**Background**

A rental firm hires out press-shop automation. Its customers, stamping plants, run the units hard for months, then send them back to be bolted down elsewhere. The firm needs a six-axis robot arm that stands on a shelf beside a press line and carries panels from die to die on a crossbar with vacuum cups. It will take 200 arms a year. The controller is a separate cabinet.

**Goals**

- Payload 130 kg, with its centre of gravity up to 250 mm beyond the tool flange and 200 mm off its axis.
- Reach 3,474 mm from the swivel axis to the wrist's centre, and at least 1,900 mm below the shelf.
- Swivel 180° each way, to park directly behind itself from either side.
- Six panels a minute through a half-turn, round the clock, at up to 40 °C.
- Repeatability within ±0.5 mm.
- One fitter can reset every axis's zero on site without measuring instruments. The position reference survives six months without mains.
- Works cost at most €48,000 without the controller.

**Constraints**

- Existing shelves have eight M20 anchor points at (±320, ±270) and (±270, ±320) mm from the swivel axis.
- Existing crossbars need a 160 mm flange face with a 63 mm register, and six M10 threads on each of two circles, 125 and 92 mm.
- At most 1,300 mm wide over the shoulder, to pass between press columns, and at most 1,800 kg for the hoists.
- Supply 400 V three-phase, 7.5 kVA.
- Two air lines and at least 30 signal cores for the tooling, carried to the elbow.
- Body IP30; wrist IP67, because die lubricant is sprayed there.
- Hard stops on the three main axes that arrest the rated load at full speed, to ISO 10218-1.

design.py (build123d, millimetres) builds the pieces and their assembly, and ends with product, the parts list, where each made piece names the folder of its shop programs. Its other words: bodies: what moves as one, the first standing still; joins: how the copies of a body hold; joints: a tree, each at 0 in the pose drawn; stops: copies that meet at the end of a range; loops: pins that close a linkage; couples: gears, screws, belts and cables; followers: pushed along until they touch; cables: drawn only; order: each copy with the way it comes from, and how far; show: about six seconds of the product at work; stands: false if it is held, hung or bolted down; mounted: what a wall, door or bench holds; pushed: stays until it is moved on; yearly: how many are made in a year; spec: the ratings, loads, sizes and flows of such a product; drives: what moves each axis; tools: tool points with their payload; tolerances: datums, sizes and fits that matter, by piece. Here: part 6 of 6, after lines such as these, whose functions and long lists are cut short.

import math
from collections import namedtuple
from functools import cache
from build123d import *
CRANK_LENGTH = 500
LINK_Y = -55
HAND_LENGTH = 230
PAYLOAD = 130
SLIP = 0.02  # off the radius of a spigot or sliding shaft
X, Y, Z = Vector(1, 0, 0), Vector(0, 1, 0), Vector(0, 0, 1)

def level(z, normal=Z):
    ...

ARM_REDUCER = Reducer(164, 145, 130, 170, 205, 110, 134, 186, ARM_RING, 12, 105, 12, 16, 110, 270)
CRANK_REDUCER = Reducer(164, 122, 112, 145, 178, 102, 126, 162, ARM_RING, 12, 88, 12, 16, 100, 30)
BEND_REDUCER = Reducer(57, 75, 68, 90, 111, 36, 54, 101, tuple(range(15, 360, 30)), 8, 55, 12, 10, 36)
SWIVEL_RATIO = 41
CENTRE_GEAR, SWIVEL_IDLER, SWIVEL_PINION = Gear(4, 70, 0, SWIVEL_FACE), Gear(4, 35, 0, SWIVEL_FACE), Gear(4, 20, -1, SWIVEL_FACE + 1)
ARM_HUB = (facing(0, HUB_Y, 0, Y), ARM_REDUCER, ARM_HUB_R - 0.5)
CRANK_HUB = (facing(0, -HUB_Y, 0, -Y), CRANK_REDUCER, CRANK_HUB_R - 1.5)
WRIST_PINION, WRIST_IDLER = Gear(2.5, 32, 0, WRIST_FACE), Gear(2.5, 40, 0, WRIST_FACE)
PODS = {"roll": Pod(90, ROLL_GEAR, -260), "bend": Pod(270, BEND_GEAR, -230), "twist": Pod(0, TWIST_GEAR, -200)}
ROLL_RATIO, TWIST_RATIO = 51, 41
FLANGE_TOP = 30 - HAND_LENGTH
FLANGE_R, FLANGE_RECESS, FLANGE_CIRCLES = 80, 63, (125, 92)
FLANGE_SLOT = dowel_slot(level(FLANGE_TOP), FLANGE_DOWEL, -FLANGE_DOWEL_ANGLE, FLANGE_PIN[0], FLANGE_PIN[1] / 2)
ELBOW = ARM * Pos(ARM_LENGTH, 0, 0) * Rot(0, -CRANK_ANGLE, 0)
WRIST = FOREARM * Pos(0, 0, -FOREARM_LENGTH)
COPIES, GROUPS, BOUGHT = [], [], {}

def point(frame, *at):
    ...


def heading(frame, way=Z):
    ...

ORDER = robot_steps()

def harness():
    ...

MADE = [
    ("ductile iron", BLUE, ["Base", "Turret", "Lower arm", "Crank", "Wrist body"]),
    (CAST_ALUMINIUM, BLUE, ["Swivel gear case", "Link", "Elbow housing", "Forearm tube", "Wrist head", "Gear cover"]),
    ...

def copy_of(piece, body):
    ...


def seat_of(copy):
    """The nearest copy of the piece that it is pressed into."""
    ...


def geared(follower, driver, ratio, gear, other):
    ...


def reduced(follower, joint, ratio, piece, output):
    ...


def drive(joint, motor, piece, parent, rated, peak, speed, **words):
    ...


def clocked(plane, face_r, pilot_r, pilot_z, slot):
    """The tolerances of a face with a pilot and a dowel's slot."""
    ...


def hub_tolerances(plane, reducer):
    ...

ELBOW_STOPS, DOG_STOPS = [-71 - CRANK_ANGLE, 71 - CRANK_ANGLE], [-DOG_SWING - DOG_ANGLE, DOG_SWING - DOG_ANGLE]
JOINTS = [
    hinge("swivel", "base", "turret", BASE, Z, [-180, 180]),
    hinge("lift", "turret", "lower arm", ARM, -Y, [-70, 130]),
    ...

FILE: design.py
COUPLES = [
    reduced("centre gear", "swivel", -SWIVEL_RATIO, "Swivel reducer input", "Swivel reducer case"),
    geared("swivel idler", "centre gear", -CENTRE_GEAR.teeth / SWIVEL_IDLER.teeth, "Swivel idler", "Centre gear"),
    geared("swivel rotor", "swivel idler", -SWIVEL_IDLER.teeth / SWIVEL_PINION.teeth, "Swivel pinion", "Swivel idler"),
    reduced("arm rotor", "lift", ARM_REDUCER.ratio, "Arm reducer input gear", "Arm reducer carrier"),
    reduced("crank rotor", "crank", CRANK_REDUCER.ratio, "Crank reducer input gear", "Crank reducer carrier"),
    reduced("roll shaft", "roll", ROLL_RATIO, "Roll reducer input", "Roll reducer output"),
    reduced("bend input", "bend", -BEND_REDUCER.ratio, "Bend reducer input gear", "Bend reducer case"),
    geared("bend shaft", "bend input", -1, "Bend mitre pinion", "Bend mitre gear"),
    reduced("twist input", "twist", TWIST_RATIO, "Twist reducer input gear", "Twist reducer output"),
    geared("lower cross gear", "twist input", -1, "Twist mitre gear", "Twist mitre gear"),
    geared("upper cross gear", "lower cross gear", -1, "Cross gear", "Cross gear"),
    geared("twist shaft", "upper cross gear", -1, "Twist mitre pinion", "Twist mitre gear"),
    *(geared(f"{name} idler", f"{name} shaft", -pod.gear.teeth / WRIST_IDLER.teeth, "Wrist idler", f"{name.title()} gear") for name, pod in PODS.items()),
    *(geared(f"{name} rotor", f"{name} idler", -WRIST_IDLER.teeth / WRIST_PINION.teeth, "Wrist pinion", "Wrist idler") for name in PODS),
]

product = {
    "name": "Six-axis press handling robot arm",
    "yearly": 200,
    "pieces": {**{piece: {"folder": piece.lower().replace(" ", "_"), "material": material, "finish": finish} for material, finish, pieces in MADE for piece in pieces}, **BOUGHT},
    "bodies": {body: [copy.name for copy in COPIES if copy.body == body] for body in ["base", *(joint["moves"] for joint in JOINTS)]},
    # The plugs are held by threaded coupling rings, and the flat joints of gear rooms that have no O-ring or gasket get liquid gasket
    "joins": [[copy.name, seat_of(copy), "press"] for copy in COPIES if copy.pressed] + [[f"{shaft} bush-1", f"{shaft}-1", "snap"] for shaft in ("Bend shaft", "Twist shaft")],
    "joints": JOINTS,
    "loops": [{"between": ["link", "forearm"], "at": point(ELBOW, 0, LINK_Y, CRANK_LENGTH), "axis": heading(ELBOW, -Y)}],
    "couples": COUPLES,
    "followers": [{"joint": "stop dog", "between": ["Stop dog-1", "Turret-1"], "pushed": True}],
    "stops": [{"joint": "stop dog", "at": at, "between": ["Stop dog-1", "Base-1"]} for at in DOG_STOPS]
    + [{"joint": "elbow", "at": at, "between": pair} for at, pair in zip(ELBOW_STOPS, ([copy_of("Buffer 40x15", "lower arm"), "Crank-1"], ["Buffer 50x30-2", "Elbow housing-1"]))],
    # Torques are the motor's times the ratio at 80 to 85% efficiency, or the reducer's limit.
    "drives": [
        drive("swivel", "swivel", "Large motor", "turret", 4900, 12000, 110),
        drive("lift", "arm", "Large motor", "turret", 6100, 16000, 110),
        drive("crank", "crank", "Crank motor", "turret", 4800, 12000, 110),
        drive("roll", "roll", "Wrist motor", "forearm", 930, 2300, 215),
        drive("bend", "bend", "Wrist motor", "forearm", 780, 1950, 180, **{"with": "roll"}),
        drive("twist", "twist", "Wrist motor", "forearm", 450, 1120, 300, **{"with": "bend"}),
    ],
    "tools": [{"on": "Tool flange-1", "at": point(WRIST, 0, 0, -HAND_LENGTH), "payload_kg": PAYLOAD}],
    # The controller stands in its own cabinet and feeds all rails through the main connector; its two-channel stop circuit cuts the amplifiers and the brake rail.
    # Motor rails, 400 V three-phase from six servo amplifiers (7.5 kVA in all): swivel and lift 25 A, 65 A peak, and crank 20 A, 52 A peak, in cables of 16 with 4 x 6 mm2 for 90 C, on contacts of 70 A;
    #   roll, bend and twist 8.5 A, 21 A peak, in cables of 10 with 4 x 1.5 mm2, on contacts of 30 A. Peaks last under a second.
    #   The fourth core is the earth, on the connector's frame; base, turret, lower arm and forearm each have a wire of 6 mm2 and a screw of their own.
    # Brake rail, 24 V 6 A: one output of the brake unit to each motor, on a pair of 0.75 mm2 in its power cable.
    # Encoder rail, 5 V 1.5 A: one serial input to each encoder, in a screened cable of 7. Backup, 3.6 V 1 mA: battery, battery board, main connector, and a pair in each encoder cable.
    # Fan rail, 24 V 3 A: five fans of 0.5 A, each on a lead of 5 with a plug. Signal contacts: 12 for brakes, 24 for encoders, 10 for fans, 2 for the battery's monitor.
    # For the tool: 34 cores with earth in a cable of 12, and two air hoses of 10, from the rear panel to the elbow lever.
    "cables": harness(),
    "order": ORDER,
    "show": [
        {"move": {"swivel": -60, "lift": 25, "crank": 35, "roll": 0, "bend": -35, "twist": -60}, "seconds": 1.3},
        {"move": {"swivel": -90, "lift": 10, "crank": 45, "bend": -65, "twist": -90}, "seconds": 0.9},
        {"move": {"swivel": 0, "lift": 45, "crank": -10, "roll": 90, "bend": 0, "twist": 0}, "seconds": 1.4},
        {"move": {"swivel": 90, "lift": 10, "crank": 45, "roll": 180, "bend": 65, "twist": 270}, "seconds": 1.4},
        {"move": {"swivel": 0, "lift": 0, "crank": 0, "roll": 0, "bend": 0, "twist": 0}, "seconds": 1.5},
    ],
    # The tool flange and the shoulder hubs are located by a pilot and clocked by a dowel in a slot, so the reducers fit as they are sold.
    "tolerances": {"Tool flange": clocked(level(FLANGE_TOP), 60, 12 - 2 * SLIP, 2, FLANGE_SLOT), "Lower arm": hub_tolerances(*ARM_HUB[:2]), "Crank": hub_tolerances(*CRANK_HUB[:2])},
    "stands": False,
    "mounted": ["Base-1", *(copy.name for copy in COPIES if copy.piece == "Screw M20x70")],
    "spec": {"grams": 1560000, "volts": 400, "watts": 7500, "ip": 30, "mates": [["Tool flange-1", f"PCD {d}"] for d in FLANGE_CIRCLES]},
}
